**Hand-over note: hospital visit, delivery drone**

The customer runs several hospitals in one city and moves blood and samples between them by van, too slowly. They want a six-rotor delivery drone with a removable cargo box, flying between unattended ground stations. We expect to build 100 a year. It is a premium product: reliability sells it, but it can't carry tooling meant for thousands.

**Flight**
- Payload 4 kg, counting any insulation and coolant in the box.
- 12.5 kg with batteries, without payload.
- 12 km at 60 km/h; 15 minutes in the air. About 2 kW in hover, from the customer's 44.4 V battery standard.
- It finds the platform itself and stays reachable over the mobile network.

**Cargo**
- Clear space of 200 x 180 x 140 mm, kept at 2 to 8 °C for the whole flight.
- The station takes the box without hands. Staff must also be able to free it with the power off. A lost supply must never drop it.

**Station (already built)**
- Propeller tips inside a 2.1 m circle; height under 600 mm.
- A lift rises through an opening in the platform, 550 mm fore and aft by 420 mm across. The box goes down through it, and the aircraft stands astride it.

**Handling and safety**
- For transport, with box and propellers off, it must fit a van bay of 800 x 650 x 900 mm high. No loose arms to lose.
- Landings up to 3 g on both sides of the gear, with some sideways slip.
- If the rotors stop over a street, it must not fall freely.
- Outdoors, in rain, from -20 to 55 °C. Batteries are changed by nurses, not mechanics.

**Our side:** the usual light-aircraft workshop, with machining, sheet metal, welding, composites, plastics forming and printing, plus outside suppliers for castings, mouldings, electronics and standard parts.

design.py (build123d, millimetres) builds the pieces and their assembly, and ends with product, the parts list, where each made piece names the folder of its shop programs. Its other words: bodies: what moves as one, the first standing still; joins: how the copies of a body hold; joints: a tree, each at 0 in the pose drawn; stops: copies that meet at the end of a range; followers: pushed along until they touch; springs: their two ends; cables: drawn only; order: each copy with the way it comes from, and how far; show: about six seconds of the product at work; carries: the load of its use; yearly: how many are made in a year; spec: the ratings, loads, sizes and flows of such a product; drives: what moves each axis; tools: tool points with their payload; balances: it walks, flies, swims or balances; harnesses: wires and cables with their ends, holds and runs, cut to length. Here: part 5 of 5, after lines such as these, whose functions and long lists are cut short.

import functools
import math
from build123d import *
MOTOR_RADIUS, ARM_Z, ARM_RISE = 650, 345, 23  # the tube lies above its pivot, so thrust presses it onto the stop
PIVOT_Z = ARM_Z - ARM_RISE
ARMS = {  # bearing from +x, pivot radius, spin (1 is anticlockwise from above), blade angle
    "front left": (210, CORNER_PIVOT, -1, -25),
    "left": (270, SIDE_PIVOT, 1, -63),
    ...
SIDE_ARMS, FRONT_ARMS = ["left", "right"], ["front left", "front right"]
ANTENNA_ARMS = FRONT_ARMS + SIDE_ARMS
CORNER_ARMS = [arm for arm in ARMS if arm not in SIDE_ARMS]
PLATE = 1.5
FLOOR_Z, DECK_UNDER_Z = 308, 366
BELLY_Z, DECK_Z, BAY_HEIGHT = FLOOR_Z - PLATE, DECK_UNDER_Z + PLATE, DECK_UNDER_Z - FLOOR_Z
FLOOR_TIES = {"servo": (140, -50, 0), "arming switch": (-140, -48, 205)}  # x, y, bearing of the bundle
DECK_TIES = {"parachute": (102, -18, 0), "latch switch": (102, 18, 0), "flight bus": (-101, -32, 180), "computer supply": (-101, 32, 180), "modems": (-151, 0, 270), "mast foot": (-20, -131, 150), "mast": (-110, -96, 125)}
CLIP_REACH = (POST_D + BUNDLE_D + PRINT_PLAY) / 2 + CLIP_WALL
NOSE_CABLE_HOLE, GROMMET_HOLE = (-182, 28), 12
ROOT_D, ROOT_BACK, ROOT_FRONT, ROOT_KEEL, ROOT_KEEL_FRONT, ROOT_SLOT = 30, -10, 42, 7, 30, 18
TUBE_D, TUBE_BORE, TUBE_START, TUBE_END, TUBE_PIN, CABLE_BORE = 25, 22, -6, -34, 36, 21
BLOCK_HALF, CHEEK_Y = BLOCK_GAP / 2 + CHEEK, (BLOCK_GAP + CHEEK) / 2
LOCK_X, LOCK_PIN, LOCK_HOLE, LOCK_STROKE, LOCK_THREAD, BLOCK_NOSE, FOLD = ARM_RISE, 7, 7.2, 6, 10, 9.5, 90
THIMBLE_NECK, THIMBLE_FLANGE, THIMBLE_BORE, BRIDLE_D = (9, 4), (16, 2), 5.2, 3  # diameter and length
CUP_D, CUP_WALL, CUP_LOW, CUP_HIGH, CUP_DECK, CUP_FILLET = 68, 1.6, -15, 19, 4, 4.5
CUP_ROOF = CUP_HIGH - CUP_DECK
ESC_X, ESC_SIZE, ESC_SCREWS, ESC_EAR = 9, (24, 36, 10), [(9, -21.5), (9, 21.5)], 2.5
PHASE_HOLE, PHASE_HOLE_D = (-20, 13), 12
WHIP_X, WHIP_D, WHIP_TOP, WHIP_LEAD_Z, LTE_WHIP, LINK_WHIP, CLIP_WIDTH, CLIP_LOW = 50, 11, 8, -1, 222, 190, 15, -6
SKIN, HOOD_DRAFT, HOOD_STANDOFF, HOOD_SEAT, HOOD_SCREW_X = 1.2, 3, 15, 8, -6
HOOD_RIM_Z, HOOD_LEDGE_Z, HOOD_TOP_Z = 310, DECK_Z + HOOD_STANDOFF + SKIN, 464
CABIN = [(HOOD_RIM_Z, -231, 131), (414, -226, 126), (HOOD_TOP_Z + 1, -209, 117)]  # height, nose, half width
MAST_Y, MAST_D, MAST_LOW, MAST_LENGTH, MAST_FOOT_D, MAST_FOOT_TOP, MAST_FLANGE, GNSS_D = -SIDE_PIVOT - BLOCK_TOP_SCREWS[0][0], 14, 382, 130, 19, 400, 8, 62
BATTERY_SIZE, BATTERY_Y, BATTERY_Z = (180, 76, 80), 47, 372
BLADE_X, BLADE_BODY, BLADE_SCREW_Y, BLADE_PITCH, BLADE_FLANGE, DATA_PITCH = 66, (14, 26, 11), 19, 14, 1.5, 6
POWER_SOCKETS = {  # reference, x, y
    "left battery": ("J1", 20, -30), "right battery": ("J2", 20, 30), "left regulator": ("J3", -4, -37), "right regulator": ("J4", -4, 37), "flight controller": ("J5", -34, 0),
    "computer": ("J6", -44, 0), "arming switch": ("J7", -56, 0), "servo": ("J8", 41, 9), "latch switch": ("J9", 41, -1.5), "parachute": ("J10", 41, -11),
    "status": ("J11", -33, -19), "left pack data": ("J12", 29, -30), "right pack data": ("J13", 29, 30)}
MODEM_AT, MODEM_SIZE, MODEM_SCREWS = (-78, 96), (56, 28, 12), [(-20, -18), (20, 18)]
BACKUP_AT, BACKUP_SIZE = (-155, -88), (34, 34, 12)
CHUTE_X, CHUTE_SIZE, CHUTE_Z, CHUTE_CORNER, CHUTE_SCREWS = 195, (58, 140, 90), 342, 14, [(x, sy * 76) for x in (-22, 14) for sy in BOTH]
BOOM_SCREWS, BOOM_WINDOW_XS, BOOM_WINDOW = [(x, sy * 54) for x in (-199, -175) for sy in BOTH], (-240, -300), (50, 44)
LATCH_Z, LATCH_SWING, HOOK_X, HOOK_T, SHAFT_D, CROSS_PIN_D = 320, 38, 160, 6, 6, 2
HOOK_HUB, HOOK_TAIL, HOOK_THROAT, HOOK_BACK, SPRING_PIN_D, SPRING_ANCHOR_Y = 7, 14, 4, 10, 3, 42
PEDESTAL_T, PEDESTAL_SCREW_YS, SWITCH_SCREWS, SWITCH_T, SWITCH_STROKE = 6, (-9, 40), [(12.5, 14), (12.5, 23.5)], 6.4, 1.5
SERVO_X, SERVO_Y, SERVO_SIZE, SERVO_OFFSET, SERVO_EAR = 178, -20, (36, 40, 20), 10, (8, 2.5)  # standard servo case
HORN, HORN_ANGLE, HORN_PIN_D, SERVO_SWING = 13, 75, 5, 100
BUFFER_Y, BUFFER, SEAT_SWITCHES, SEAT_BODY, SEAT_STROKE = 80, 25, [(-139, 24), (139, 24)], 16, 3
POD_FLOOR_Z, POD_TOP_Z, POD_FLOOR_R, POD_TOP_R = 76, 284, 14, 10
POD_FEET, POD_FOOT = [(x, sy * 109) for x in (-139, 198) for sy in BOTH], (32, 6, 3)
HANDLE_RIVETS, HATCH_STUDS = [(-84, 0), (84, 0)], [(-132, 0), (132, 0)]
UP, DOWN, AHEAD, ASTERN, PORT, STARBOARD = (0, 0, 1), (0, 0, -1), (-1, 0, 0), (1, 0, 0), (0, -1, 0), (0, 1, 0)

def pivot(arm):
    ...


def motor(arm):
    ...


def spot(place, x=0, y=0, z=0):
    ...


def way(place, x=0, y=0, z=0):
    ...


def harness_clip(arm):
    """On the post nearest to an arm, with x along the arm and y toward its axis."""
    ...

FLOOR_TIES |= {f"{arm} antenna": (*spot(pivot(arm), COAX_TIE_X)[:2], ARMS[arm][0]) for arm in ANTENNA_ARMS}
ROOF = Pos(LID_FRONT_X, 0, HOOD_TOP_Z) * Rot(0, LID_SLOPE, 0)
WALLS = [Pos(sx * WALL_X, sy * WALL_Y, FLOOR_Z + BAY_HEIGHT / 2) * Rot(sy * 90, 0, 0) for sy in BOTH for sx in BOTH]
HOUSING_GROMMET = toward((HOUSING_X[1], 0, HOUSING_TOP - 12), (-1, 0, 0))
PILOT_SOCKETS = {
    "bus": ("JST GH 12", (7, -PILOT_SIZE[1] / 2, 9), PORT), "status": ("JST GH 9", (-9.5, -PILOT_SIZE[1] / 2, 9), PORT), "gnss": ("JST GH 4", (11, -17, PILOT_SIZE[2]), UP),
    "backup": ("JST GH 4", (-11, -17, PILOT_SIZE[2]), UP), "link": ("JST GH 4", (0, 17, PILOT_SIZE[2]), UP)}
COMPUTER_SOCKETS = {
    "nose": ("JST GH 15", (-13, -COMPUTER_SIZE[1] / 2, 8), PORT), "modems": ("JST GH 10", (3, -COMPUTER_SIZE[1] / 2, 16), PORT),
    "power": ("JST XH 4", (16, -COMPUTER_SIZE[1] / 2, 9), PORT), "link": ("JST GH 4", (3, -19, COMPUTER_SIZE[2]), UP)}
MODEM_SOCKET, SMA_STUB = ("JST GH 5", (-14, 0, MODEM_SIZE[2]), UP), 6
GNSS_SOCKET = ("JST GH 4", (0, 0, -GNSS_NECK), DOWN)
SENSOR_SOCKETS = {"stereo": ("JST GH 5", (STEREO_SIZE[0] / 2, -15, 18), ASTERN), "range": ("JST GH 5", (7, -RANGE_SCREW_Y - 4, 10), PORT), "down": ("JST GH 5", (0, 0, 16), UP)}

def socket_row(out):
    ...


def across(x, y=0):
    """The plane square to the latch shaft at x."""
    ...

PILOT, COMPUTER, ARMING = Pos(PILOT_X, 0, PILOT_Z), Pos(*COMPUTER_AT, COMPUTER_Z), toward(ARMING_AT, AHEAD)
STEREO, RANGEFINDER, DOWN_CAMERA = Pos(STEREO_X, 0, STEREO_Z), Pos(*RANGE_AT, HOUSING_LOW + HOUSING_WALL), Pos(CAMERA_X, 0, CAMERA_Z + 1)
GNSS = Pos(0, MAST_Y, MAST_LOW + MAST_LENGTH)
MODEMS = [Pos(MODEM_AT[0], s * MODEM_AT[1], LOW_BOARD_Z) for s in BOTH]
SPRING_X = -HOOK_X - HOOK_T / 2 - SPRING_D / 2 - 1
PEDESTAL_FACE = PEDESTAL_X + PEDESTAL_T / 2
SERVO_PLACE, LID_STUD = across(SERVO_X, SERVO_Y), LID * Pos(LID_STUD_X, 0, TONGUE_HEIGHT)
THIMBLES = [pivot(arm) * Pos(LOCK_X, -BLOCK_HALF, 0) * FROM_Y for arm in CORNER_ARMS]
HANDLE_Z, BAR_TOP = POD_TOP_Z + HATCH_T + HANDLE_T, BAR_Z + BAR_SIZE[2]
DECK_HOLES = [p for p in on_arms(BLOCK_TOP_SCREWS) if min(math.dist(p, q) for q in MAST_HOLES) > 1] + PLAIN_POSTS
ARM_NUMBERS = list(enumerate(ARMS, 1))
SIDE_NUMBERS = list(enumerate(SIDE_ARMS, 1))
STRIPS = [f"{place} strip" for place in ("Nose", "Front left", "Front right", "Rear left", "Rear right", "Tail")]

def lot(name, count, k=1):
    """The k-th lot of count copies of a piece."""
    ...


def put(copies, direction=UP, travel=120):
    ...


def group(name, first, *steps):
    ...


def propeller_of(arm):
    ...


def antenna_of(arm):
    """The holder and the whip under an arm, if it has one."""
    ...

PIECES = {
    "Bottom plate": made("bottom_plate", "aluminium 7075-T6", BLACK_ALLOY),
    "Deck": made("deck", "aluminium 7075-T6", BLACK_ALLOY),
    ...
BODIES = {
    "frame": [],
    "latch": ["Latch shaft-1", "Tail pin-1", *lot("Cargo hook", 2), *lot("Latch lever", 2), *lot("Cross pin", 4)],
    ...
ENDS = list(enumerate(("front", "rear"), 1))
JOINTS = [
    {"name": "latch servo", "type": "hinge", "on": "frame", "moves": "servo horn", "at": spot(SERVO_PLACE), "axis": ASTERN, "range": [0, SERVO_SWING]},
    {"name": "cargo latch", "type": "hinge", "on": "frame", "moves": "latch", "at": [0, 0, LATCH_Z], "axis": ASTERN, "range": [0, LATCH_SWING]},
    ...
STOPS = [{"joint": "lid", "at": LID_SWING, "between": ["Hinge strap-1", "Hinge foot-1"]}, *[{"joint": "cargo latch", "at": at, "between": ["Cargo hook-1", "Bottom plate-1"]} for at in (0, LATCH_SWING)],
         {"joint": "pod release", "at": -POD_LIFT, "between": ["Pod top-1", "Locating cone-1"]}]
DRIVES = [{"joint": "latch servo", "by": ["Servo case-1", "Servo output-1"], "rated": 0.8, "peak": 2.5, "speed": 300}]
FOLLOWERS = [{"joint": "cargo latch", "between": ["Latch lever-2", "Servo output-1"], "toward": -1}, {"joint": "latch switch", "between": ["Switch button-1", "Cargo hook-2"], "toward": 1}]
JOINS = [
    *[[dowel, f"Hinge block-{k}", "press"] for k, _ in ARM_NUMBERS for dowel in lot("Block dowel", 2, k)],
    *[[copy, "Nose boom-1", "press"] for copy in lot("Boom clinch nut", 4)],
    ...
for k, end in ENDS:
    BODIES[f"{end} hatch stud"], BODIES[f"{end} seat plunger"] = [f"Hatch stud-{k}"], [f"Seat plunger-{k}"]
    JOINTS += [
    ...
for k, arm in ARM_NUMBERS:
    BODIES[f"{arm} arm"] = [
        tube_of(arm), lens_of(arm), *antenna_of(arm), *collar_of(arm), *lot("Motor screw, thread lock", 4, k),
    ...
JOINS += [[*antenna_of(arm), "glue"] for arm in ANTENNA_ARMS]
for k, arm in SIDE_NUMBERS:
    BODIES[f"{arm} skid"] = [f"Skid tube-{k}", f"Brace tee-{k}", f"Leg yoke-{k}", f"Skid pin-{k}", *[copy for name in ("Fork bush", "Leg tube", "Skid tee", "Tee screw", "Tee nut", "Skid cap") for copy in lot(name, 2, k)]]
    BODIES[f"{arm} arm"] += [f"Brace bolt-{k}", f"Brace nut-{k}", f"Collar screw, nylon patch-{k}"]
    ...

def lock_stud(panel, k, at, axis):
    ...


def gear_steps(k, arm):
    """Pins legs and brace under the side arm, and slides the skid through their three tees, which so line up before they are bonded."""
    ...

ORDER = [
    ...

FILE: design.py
    group("nose panel", "Nose panel-1", put("Arming switch-1", ASTERN), put("Switch nut-1", AHEAD)), put("@nose panel"), put(lot("Panel screw", 2), DOWN),
    *[group(f"wall {k}", f"Side wall-{k}", put(lot("Wall clinch nut", 2, k), UP, 20), put(lot("Wall clinch nut", 2, k + 4), DOWN, 20)) for k in range(1, 5)],
    *[put(f"@wall {k}", way(wall, z=-1), 60) for k, wall in enumerate(WALLS, 1)], put(lot("Wall screw, thread lock", 8), DOWN),
    group("deck", "Deck-1", put(["Battery trestle-1", *lot("Deck standoff", 4), *lot("Hood standoff", 6), *lot("Gel mount", 4)]),
          put(lot("Trestle screw, thread lock", 2) + lot("Deck nut", 10) + lot("Damper nut", 4), DOWN), put("Bar stud, thread lock-1"),
          put(["Mission computer-1", "Backup receiver-1", "Parachute-1", *lot("Battery connector", 2)]), put(lot("Float bush", 4)),
          put(lot("Unit screw, thread lock", 4) + lot("Connector screw", 4) + lot("Launcher screw", 4)), put(lot("Unit nut", 8), DOWN)),
    {"put": ["@deck"], "path": [[0, 0, 12], [12, 0, 0], [0, 0, 120]]},
    put(lot("Deck screw, thread lock", len(DECK_HOLES)) + lot("Wall screw, thread lock", 8, 2)), put([*lot("Battery guide", 2), "Mast foot-1"]), put(lot("Guide screw, thread lock", 4) + lot("Mast screw, thread lock", 2)), put("Mast tube-1"),
    put("Flight controller-1"), put(lot("Damper nut", 4, 2)),

    group("sensor cover", "Sensor cover-1", put(lot("Damper", 4)), put(lot("Damper nut", 4, 3), DOWN), put("Nose carrier-1"), put(lot("Damper nut", 4, 4))),
    put("@sensor cover", DOWN), put(lot("Carrier screw, thread lock", 2), PORT, 30), put(lot("Carrier screw, thread lock", 2, 2), STARBOARD, 30),
    group("sensors", "Sensor housing-1", put("Window tape-1", AHEAD), put("Sensor window-1", AHEAD), put("Nose grommet-2", ASTERN), put(["Stereo camera-1", "Rangefinder-1"]), put("Sensor gasket-1"),
          put(lot("Stereo screw, thread lock", 2) + lot("Rangefinder screw, nylon patch", 2), DOWN)),
    put("@sensors", DOWN), put(lot("Housing screw", 4) + lot("Lug screw", 4)),
    put("Down camera-1", DOWN), put(lot("Camera screw", 2), DOWN),  # its cable hangs out of the cup, and is plugged below it

    *[step for k, arm in SIDE_NUMBERS for step in gear_steps(k, arm)],

    group("hood", "Hood-1", put(lot("Hinge foot", 2)), put(lot("Foot rivet", 4)), put("Lid gasket-1", way(ROOF, z=1)), put("Lid receptacle-1", way(ROOF, z=-1))),
    put("@hood", UP, 240), put(lot("Hood washer", 6)), put(lot("Hood screw, nylon patch", 6)), put("GNSS antenna-1"), put("Antenna screw, nylon patch-1", STARBOARD, 20),
    put("Launcher gasket-1"), *[put(f"Bridle {part}-{k}", way(place, z=1), 20) for k, place in enumerate(THIMBLES, 1) for part in ("thimble", "screw, thread lock")],
    put(lot("Battery", 2)), group("turn bar", "Turn bar-1", put(lot("Bar pad", 2), DOWN)), put("@turn bar"), put("Bar washer-1"), put("Bar nut-1"),
    group("lid", "Battery lid-1", put(lot("Hinge strap", 2)), put(lot("Strap rivet", 4)), put("Lid spacer-1", way(ROOF, z=-1))),
    put("@lid", way(ROOF, z=1)), put("Lid pin-1", PORT), put("Lid pin-2", STARBOARD), lock_stud("Lid", 1, spot(LID_STUD), way(ROOF, z=1)),
    put([propeller_of(arm) for arm in ARMS]), put(lot("Hub cap", 6)), put(lot("Hub screw, thread lock", 12)),

    *[group(f"U-bolt {k}", f"Pod U-bolt-{k}", put(lot("U-bolt nut", 2, k), DOWN)) for k in (1, 2)],
    *[group(f"beam {k}", f"Pod beam-{k}", put(f"Hatch receptacle-{k}", DOWN)) for k in (1, 2)],
    group("pod top", "Pod top-1", put("@U-bolt 1"), put("@U-bolt 2"), put("@beam 1", DOWN, 180), put("@beam 2", DOWN, 180), put(lot("U-bolt lock nut", 4), DOWN, 180)),
    group("hatch", "Hatch handle-1", put("Pod hatch-1", DOWN), put(lot("Handle rivet", 2)), put("Hatch plug-1", DOWN)),
    group("pod", "Pod tub-1", put(lot("Pod foot", 4), DOWN), put([f"{strip}-1" for strip in STRIPS], UP, 220),
          put("Liner floor-1", UP, 220), put(lot("Liner side", 2), UP, 220), put(lot("Liner end", 2), UP, 220), put("@pod top", UP, 220),
          put([*lot("Coolant pack", 2), "Temperature logger-1"], UP, 220), put("@hatch"), *[lock_stud("Hatch", k, [*HATCH_STUDS[k - 1], HANDLE_Z], UP) for k, _ in ENDS]),
    put("@pod", DOWN, 320),  # the U-bolts push the sprung hooks aside on their way in
]


# ---------------------------------------------------------------- Wiring
# Packs    each reports its current, cells, heat and switch to the flight controller by CAN, and closes its switch only onto a dead bus or one within 0.5 V; both must answer before take-off
# REG1     5.3 V from the left 5 A regulator: LAMP_5V 0.3 A to the six lamp boards, by the arm harnesses; SERVO_5V to the latch servo, 1 A at work and 3.5 A stalled
# REG2     5.3 V from the right 5 A regulator: COMPUTER_5V 3.1 A to the computer, which feeds modems, cameras and rangefinder
# PILOT_5V 0.8 A from either regulator through a diode, on two pairs, to the flight controller and both GNSS receivers; nothing else hangs on it
# Signals  the flight controller's bus carries six throttles, the servo's pulse, the latch switch, the packs' volts and the parachute's trigger;
#          its status lead carries the arming switch, both seat switches, STOP, the regulators' volts and the packs' CAN
# Stop     the arming switch is an input of the flight controller: on the ground it cuts all six throttles, in flight it is ignored.
#          The parachute's own STOP output shorts each throttle through a transistor of its own, so no open wire or lost supply stops them all; no brakes, no encoders

FINE = "AWG28"
USB = [("USB_5V", "red", 0.4), ("USB_DM", "white", 0.02), ("USB_DP", "green", 0.02), ("GND", "black", 0.4), ("SCREEN", "grey", 0)]
CAN = [("CAN_5V", "red", 0.2), ("CAN_H", "yellow", 0.05), ("CAN_L", "green", 0.05), ("GND", "black", 0.2)]


def power_socket(name):
    return {"board": "Power board-1", "ref": POWER_SOCKETS[name][0]}


def unit_socket(copy, place, socket, **more):
    plug, mouth, out = socket
    return {"on": copy, "by": plug, "at": spot(place, *mouth), "out": out, "row": socket_row(out), **more}


def leads(copy, place, at, out, row, pitch, by="lead"):
    return {"on": copy, "by": by, "at": spot(place, *at), "out": way(place, *out), "row": way(place, *row), "pitch": pitch}


def tie(name, z):
    """A cable tie through two slots of a plate, round a bundle at height z."""
    x, y, bearing = (FLOOR_TIES | DECK_TIES)[name]
    return {"tie": "Deck-1" if name in DECK_TIES else "Bottom plate-1", "at": [x, y, z], "along": way(Rot(0, 0, bearing), x=1)}


def straight_through(start, end, rows, size=FINE, first=1):
    """Wires from pins first, first + 1 ... of one end to pins 1, 2 ... of the other."""
    return [[net, f"{start}.{first + n}", f"{end}.{n + 1}", f"{size} {colour}", amps] for n, (net, colour, amps) in enumerate(rows)]


def usb_cable(end, n):
    """From the n-th five pins of the computer's plug to a unit."""
    return {"kind": "4x0.08 screened USB 2.0 cable, 90 ohm twisted pair", "d": 2.4, "from": "computer", "to": end,
            "cores": [[net, str(len(USB) * n + pin), str(pin), colour, amps] for pin, (net, colour, amps) in enumerate(USB, 1)]}


def seat_leads(k):
    return leads(f"Seat switch-{k}", Pos(*SEAT_SWITCHES[k - 1], FLOOR_Z), (0, 0, SEAT_BODY), UP, STARBOARD, 2)


def arm_harness(k, arm):
    """Sleeved from the clip inside the fold to the grommet at the motor, which both grip it; its slack lies in the bay and the tube."""
    hinge, pod, side = pivot(arm), motor(arm), arm in SIDE_ARMS
    return {
        "name": f"{arm} arm", "after": f"Plunger body-{k}",
        "ends": {"supply": {"board": "Power board-1", "ref": f"J{20 + k}", "fitted_in_place": True, "keyed": "only its own arm's socket is within reach"},
                 "signals": {"board": "Power board-1", "ref": f"J{30 + k}", "fitted_in_place": True, "keyed": "only its own arm's socket is within reach"},
                 "esc": leads(f"Speed controller-{k}", pod, (ESC_X - ESC_SIZE[0] / 2, -6, CUP_ROOF - 6), AHEAD, STARBOARD, 3.8),
                 "lamp": {"board": f"Lamp board-{k}", "ref": "J1"}},
        "holds": {"clip": {"by": f"Harness clip-{k}", "at": spot(harness_clip(arm), y=CLIP_REACH), "along": way(hinge, x=1)},
                  "grommet": {"by": f"Arm grommet-{k}", "at": spot(pod, TUBE_END + CUP_WALL / 2), "along": way(pod, x=1)}},
        "runs": [["supply", 27 if side else 33, "clip"], ["signals", 58, "clip"],
                 {"via": ["clip", 545 if arm == "front left" else 535, spot(hinge, -52, 0, 0), spot(hinge, ROOT_BACK, 0, ARM_RISE), "grommet"], "cover": "braid"},
                 ["grommet", 34, "esc"], ["grommet", 75, spot(pod, -22, 17, -7), spot(pod, -8, 15, -7), spot(pod, -12, -8, -7), spot(pod, -20, -4, -12), "lamp"]],
        "wires": [[f"VBAT{k}", "supply.2", "esc.2", "AWG14 silicone red", 7.5], ["GND", "supply.1", "esc.3", "AWG14 silicone black", 7.5],
                  [f"PWM{k}", "signals.3", "esc.1", f"{FINE} white", 0.01], ["GND", "signals.4", "esc.4", f"{FINE} black", 0.01],
                  *straight_through("signals", "lamp", [("LAMP_5V", "orange", 0.06), ("GND", "brown", 0.06)])]}


def phase_leads(k, arm):
    pod = motor(arm)
    return {
        "name": f"{arm} phases", "after": f"Controller screw, thread lock-{2 * k}",
        "ends": {"esc": leads(f"Speed controller-{k}", pod, (ESC_X - ESC_SIZE[0] / 2, 11, CUP_ROOF - 7), AHEAD, STARBOARD, 3, "solder"),
                 "motor": leads(f"Motor stator-{k}", pod, (*PHASE_HOLE, CUP_HIGH), DOWN, STARBOARD, 3)},
        "runs": [["esc", 23, "motor"]],
        "wires": straight_through("esc", "motor", [(f"{phase}{k}", colour, 11) for phase, colour in zip("UVW", ("yellow", "blue", "black"))], "AWG16 silicone")}


def antenna_lead(arm):
    """Passes between the arm root's keels, under the pivot, to the modem on its side."""
    hinge, n, out = pivot(arm), int("right" in arm), AHEAD if arm in FRONT_ARMS else ASTERN
    return {
        "name": f"{arm} antenna", "after": "Plunger body-6",
        "ends": {"whip": leads(antenna_of(arm)[1], hinge, (WHIP_X - WHIP_D / 2, 0, WHIP_LEAD_Z), AHEAD, STARBOARD, 1),
                 "modem": {"on": f"Modem-{n + 1}", "by": "SMA", "at": spot(MODEMS[n], out[0] * (MODEM_SIZE[0] / 2 + SMA_STUB), 0, MODEM_SIZE[2] / 2), "out": out}},
        "holds": {"floor": tie(f"{arm} antenna", FLOOR_Z + 0.8)},
        "runs": [["modem", 50 if arm in FRONT_ARMS else 65, "floor", 103, spot(hinge, 0, 0, -9), "whip"]],
        "cables": [{"kind": "50 ohm coax", "d": 1.13, "from": "whip", "to": "modem"}]}


def side_harnesses(k, side, s):
    pack = Pos(BLADE_X, s * BATTERY_Y, DECK_Z)
    return [
        {"name": f"{side} battery", "after": "@deck",
         "ends": {"pack": leads(f"Battery connector-{k}", pack, (-BLADE_BODY[0] / 2, 0, -7), AHEAD, STARBOARD, BLADE_PITCH), "board": power_socket(f"{side} battery")},
         "runs": [["pack", 60, "board"]],
         "wires": straight_through("pack", "board", [("VBAT", "red", 23), ("GND", "black", 23)], "AWG10 silicone")},
        {"name": f"{side} pack data", "after": "@deck",
         "ends": {"pack": leads(f"Battery connector-{k}", pack, (-BLADE_BODY[0] / 2, 0, -9), AHEAD, STARBOARD, 1.5), "board": power_socket(f"{side} pack data")},
         "runs": [{"via": ["pack", 50, "board"], "cover": "twisted"}],
         "wires": straight_through("pack", "board", CAN[1:3])},
        {"name": f"{side} regulator", "after": "Plunger body-6",
         "ends": {"board": power_socket(f"{side} regulator"), "regulator": {"board": f"Regulator board-{k}", "ref": "J1", "keyed": "wired pin to pin, so either end fits"}},
         "runs": [["board", 105, "regulator"]],
         "wires": straight_through("board", "regulator", [("GND", "black", 2.2), (f"FEED{k}>VIN", "red", 0.6), ("GND", "black", 2.2), (f"REG{k}>VOUT", "orange", 4.2)], "AWG20 silicone")}]


NOSE_WAY = Pos(0, 0, BELLY_Z - PLATE - 2.7)
HARNESSES = [
    *[harness(k, arm) for k, arm in ARM_NUMBERS for harness in (phase_leads, arm_harness)],
    *map(antenna_lead, ANTENNA_ARMS),
    *side_harnesses(1, "left", -1), *side_harnesses(2, "right", 1),
    {"name": "servo", "after": "Plunger body-6",
     "ends": {"board": power_socket("servo"), "servo": leads("Servo case-1", SERVO_PLACE, (SERVO_OFFSET - SERVO_SIZE[1] / 2, 0, SERVO_SIZE[0] - 2.5), AHEAD, STARBOARD, 1.4)},
     "holds": {"floor": tie("servo", FLOOR_Z + 2.3)},
     "runs": [["board", 145, [62, -6, 350], "floor", 95, [200, -50, LATCH_Z], "servo"]],
     "wires": straight_through("board", "servo", [("SERVO", "orange", 0.01), ("SERVO_5V", "red", 1.5), ("GND", "brown", 1.5)], "AWG22")},
    {"name": "latch switch", "after": "@deck",
     "ends": {"board": power_socket("latch switch"), "switch": leads("Latch switch-1", across(PEDESTAL_FACE), (SWITCH_SCREWS[0][0] + 2.5, 22, 3.2), ASTERN, STARBOARD, 2), "seat": seat_leads(2)},
     "holds": {"deck": tie("latch switch", DECK_UNDER_Z - 1)},
     "runs": [["board", 84, "deck", 88, [152, 32, 352], "switch"], ["deck", 65, "seat"]],
     "wires": straight_through("board", "switch", [("LOCKED", "blue", 0.01), ("GND", "black", 0.01)])
     + straight_through("board", "seat", [("REAR_SEATED", "white", 0.01), ("GND", "black", 0.01)], first=3)},
    {"name": "parachute", "after": "@deck",
     "ends": {"board": power_socket("parachute"), "pack": leads("Parachute-1", Pos(CHUTE_X, 0, CHUTE_Z), (-CHUTE_SIZE[0] / 2, -8, 10), AHEAD, STARBOARD, 1)},
     "holds": {"deck": tie("parachute", DECK_UNDER_Z - 1)},
     "runs": [["board", 80, "deck", 75, "pack"]],
     "wires": straight_through("board", "pack", [("GND", "black", 0.01), ("STOP", "violet", 0.01), ("FIRE", "yellow", 0.01)])},
    {"name": "arming switch", "after": "Panel screw-1",
     "ends": {"board": power_socket("arming switch"), "switch": leads("Arming switch-1", ARMING, (0, 0, -19.1), DOWN, ASTERN, 4, "solder"), "seat": seat_leads(1)},
     "holds": {"floor": tie("arming switch", FLOOR_Z + 1.2)},
     "runs": [["board", 120, "floor", 55, "switch"], {"via": ["board", 115, "seat"], "cover": "twisted"}],
     "wires": straight_through("board", "switch", [("ARM", "grey", 0.01), ("GND", "black", 0.01)], "AWG26")
     + straight_through("board", "seat", [("FRONT_SEATED", "white", 0.01), ("GND", "black", 0.01)], first=3)},
    {"name": "flight bus", "after": "Damper nut-5",
     "ends": {"board": power_socket("flight controller"), "pilot": unit_socket("Flight controller-1", PILOT, PILOT_SOCKETS["bus"]),
              "status": power_socket("status"), "inputs": unit_socket("Flight controller-1", PILOT, PILOT_SOCKETS["status"])},
     "holds": {"deck": tie("flight bus", DECK_UNDER_Z - 2.5)},
     "runs": [["board", 95, "deck", 62, [-122, -44, 366], "pilot"], ["status", 88, "deck", 80, [-136, -46, 366], "inputs"]],
     "wires": straight_through("board", "pilot", [("PILOT_5V", "red", 0.8), ("GND", "black", 0.8), *[(f"THROTTLE{k}", "white", 0.01) for k, _ in ARM_NUMBERS],
                                                  ("FIRE", "yellow", 0.01), ("LOCKED", "blue", 0.01), ("SERVO", "orange", 0.01), ("VOLTS", "green", 0.01)])
     + straight_through("status", "inputs", [("PILOT_5V", "red", 0.8), *CAN[1:3], ("RAILS", "orange", 0.01), ("REAR_SEATED", "white", 0.01), ("STOP", "violet", 0.01),
                                             ("ARM", "grey", 0.01), ("FRONT_SEATED", "blue", 0.01), ("GND", "black", 0.8)])},
    {"name": "computer supply", "after": "@deck",
     "ends": {"board": power_socket("computer"), "computer": unit_socket("Mission computer-1", COMPUTER, COMPUTER_SOCKETS["power"])},
     "holds": {"deck": tie("computer supply", DECK_UNDER_Z - 2)},
     "runs": [["board", 82, "deck", 52, [-120, 36, 366], "computer"]],
     "wires": straight_through("board", "computer", [("GND", "black", 1.6)] * 2 + [("COMPUTER_5V", "red", 1.6)] * 2, "AWG22")},
    {"name": "computer link", "after": "Damper nut-5",
     "ends": {"pilot": unit_socket("Flight controller-1", PILOT, PILOT_SOCKETS["link"], keyed="label"), "computer": unit_socket("Mission computer-1", COMPUTER, COMPUTER_SOCKETS["link"])},
     "runs": [{"via": ["pilot", 65, "computer"], "cover": "twisted"}],
     "wires": [["TX>RX", "pilot.2", "computer.3", f"{FINE} yellow", 0.01], ["RX>TX", "pilot.3", "computer.2", f"{FINE} green", 0.01], ["GND", "pilot.4", "computer.4", f"{FINE} black", 0.01]]},
    {"name": "mast", "after": "Damper nut-5",
     "ends": {"pilot": unit_socket("Flight controller-1", PILOT, PILOT_SOCKETS["gnss"], keyed="label"),
              "head": unit_socket("GNSS antenna-1", GNSS, GNSS_SOCKET)},
     "holds": {"foot": tie("mast foot", DECK_Z + 1.2), "deck": tie("mast", DECK_Z + 1.2)},
     "runs": [{"via": ["head", 218, [0, MAST_Y, MAST_LOW], [0, MAST_Y + 14, DECK_Z + 3], "foot", 102, "deck", 105, [-124, -45, 408], "pilot"], "cover": "twisted"}],
     "wires": straight_through("pilot", "head", CAN)},
    {"name": "backup receiver", "after": "Damper nut-5",
     "ends": {"pilot": unit_socket("Flight controller-1", PILOT, PILOT_SOCKETS["backup"], keyed="label"),
              "receiver": leads("Backup receiver-1", Pos(*BACKUP_AT, DECK_Z), (0, BACKUP_SIZE[1] / 2, 7), STARBOARD, ASTERN, 1)},
     "runs": [{"via": ["receiver", 75, "pilot"], "cover": "twisted"}],
     "wires": straight_through("pilot", "receiver", CAN)},
    {"name": "modems", "after": "@deck",
     "ends": {"computer": unit_socket("Mission computer-1", COMPUTER, COMPUTER_SOCKETS["modems"]),
              **{side: unit_socket(f"Modem-{k}", MODEMS[k - 1], MODEM_SOCKET, after="Plunger body-6") for k, side in SIDE_NUMBERS}},
     "holds": {"deck": tie("modems", DECK_UNDER_Z - 1.3)},
     "runs": [["computer", 80, [-143, 38, 368], "deck", 140, [-120, -70, 354], "left"], ["computer", 145, [-136, 38, 368], [-120, 66, 352], "right"]],
     "cables": [usb_cable(side, n) for n, side in enumerate(SIDE_ARMS)]},
    {"name": "nose", "after": "Carrier screw, thread lock-4",
     "ends": {"computer": unit_socket("Mission computer-1", COMPUTER, COMPUTER_SOCKETS["nose"], fitted_in_place=True),
              **{name: unit_socket(copy, place, SENSOR_SOCKETS[name], fitted_in_place=True, keyed="label")
                 for name, copy, place in (("stereo", "Stereo camera-1", STEREO), ("range", "Rangefinder-1", RANGEFINDER), ("down", "Down camera-1", DOWN_CAMERA))}},
     "holds": {"floor": {"by": "Nose grommet-1", "at": [*NOSE_CABLE_HOLE, BELLY_Z + PLATE / 2], "along": DOWN},
               "spine": {"tie": "Nose boom-1", "at": spot(NOSE_WAY, BOOM_WINDOW_XS[0]), "along": AHEAD},
               "housing": {"by": "Nose grommet-2", "at": spot(HOUSING_GROMMET, z=PLATE / 2), "along": AHEAD}},
     "runs": [["computer", 95, [-165, 38, 366], "floor", 78, "spine", 82, "housing"], *[["housing", length, sensor] for sensor, length in zip(SENSOR_SOCKETS, (75, 75, 135))]],
     "cables": [usb_cable(sensor, n) for n, sensor in enumerate(SENSOR_SOCKETS)]},
]


def bridle_leg(arm):
    """Dyneema cord of 9 kN from under the launcher's cap to a corner hinge block; tear-away tape keeps it on the hood's ledge. The four meet above the centre of mass"""
    hinge, side = pivot(arm), math.copysign(1, spot(pivot(arm))[1])
    ledge, beside, flank = HOOD_LEDGE_Z + BRIDLE_D / 2, (CHUTE_SIZE[1] + BRIDLE_D) / 2, CABIN[1][2] + BRIDLE_D + 0.2
    y, r, x = -BLOCK_HALF - THIMBLE_NECK[1] / 2, (THIMBLE_NECK[0] + BRIDLE_D) / 2, CHUTE_X + (-8 if arm in FRONT_ARMS else 8)
    points = [(x, side * beside, CHUTE_Z + CHUTE_SIZE[2] - 2), (x, side * (beside + 1), ledge + 14), (x, side * (beside + 12), ledge + 1)]
    if arm in FRONT_ARMS:
        points += [(178, side * 112, ledge), *[(along, side * flank, ledge) for along in (164, 140, 110, 0, -150, -180)]]
    if "left" in arm:
        points += [spot(hinge, 0, across_boss, ledge - PIVOT_Z) for across_boss in (12, 0)]
    points += [spot(hinge, 2, y + 4, ledge - PIVOT_Z), spot(hinge, 5.5, y + 2, ledge - PIVOT_Z - 2), spot(hinge, 9, y, 48), spot(hinge, LOCK_X - r, y, 14)]
    points += [spot(hinge * Pos(LOCK_X, y, 0) * Rot(0, -turn, 0), -r) for turn in range(0, 241, 60)] + [spot(hinge, LOCK_X - r, y, 14)]
    ways = [(Vector(b) - Vector(a)).normalized() for a, b in zip(points[:1] + points, points[1:] + points[-1:])]
    return {"d": BRIDLE_D, "finish": "white cord", "through": [["frame", list(at), [round(v, 3) for v in along]] for at, along in zip(points, ways)]}


def rotors_at(turns):
    return {f"{arm} rotor": spin * 360 * turns for arm, (_, _, spin, _) in ARMS.items()}


product = {
    "name": "Delivery hexacopter drone with cargo pod",
    "yearly": 100,
    "pieces": PIECES,
    "bodies": BODIES,
    "joins": JOINS,
    "joints": JOINTS,
    "stops": STOPS,
    "drives": DRIVES,
    "followers": FOLLOWERS,
    # The spring's hooks go round the pins' necks; its lengths are taken between the pins
    "springs": [{"copy": "Latch spring-1", "from": ["frame", [SPRING_X, SPRING_ANCHOR_Y - SPRING_PIN_D / 2, LATCH_Z + HOOK_TAIL]], "to": ["latch", [SPRING_X, SPRING_PIN_D / 2, LATCH_Z + HOOK_TAIL]]}],
    # The cargo lies on the liner's floor, which lies on the tub's; liner and coolant count toward the 4 kg in use
    "tools": [{"on": "Pod tub-1", "at": [0, 0, POD_FLOOR_Z + SKIN], "payload_kg": 4}],
    "carries": [{"on": ["Pod tub-1"], "newtons": 40}],
    "balances": True,
    "order": ORDER,
    "harnesses": HARNESSES,
    "cables": [bridle_leg(arm) for arm in CORNER_ARMS],
    "show": [
        {"light": True, "seconds": 0.5},
        {"move": rotors_at(7), "seconds": 2.7},
        {"move": {**rotors_at(8), "pod release": -1}, "seconds": 0.3},
        {"move": {**rotors_at(9), "latch servo": SERVO_SWING}, "seconds": 0.6},
        {"move": {**rotors_at(10), "pod release": POD_FLOOR_Z - POD_FOOT[2]}, "seconds": 0.9},
        {"move": {**rotors_at(13), "latch servo": 0}, "seconds": 1.2},
    ],
    "spec": {"grams": 12500, "volts": 44.4, "watts": 2000, "run_hours": 0.25, "use": "outdoor", "celsius": [-20, 55]},
}
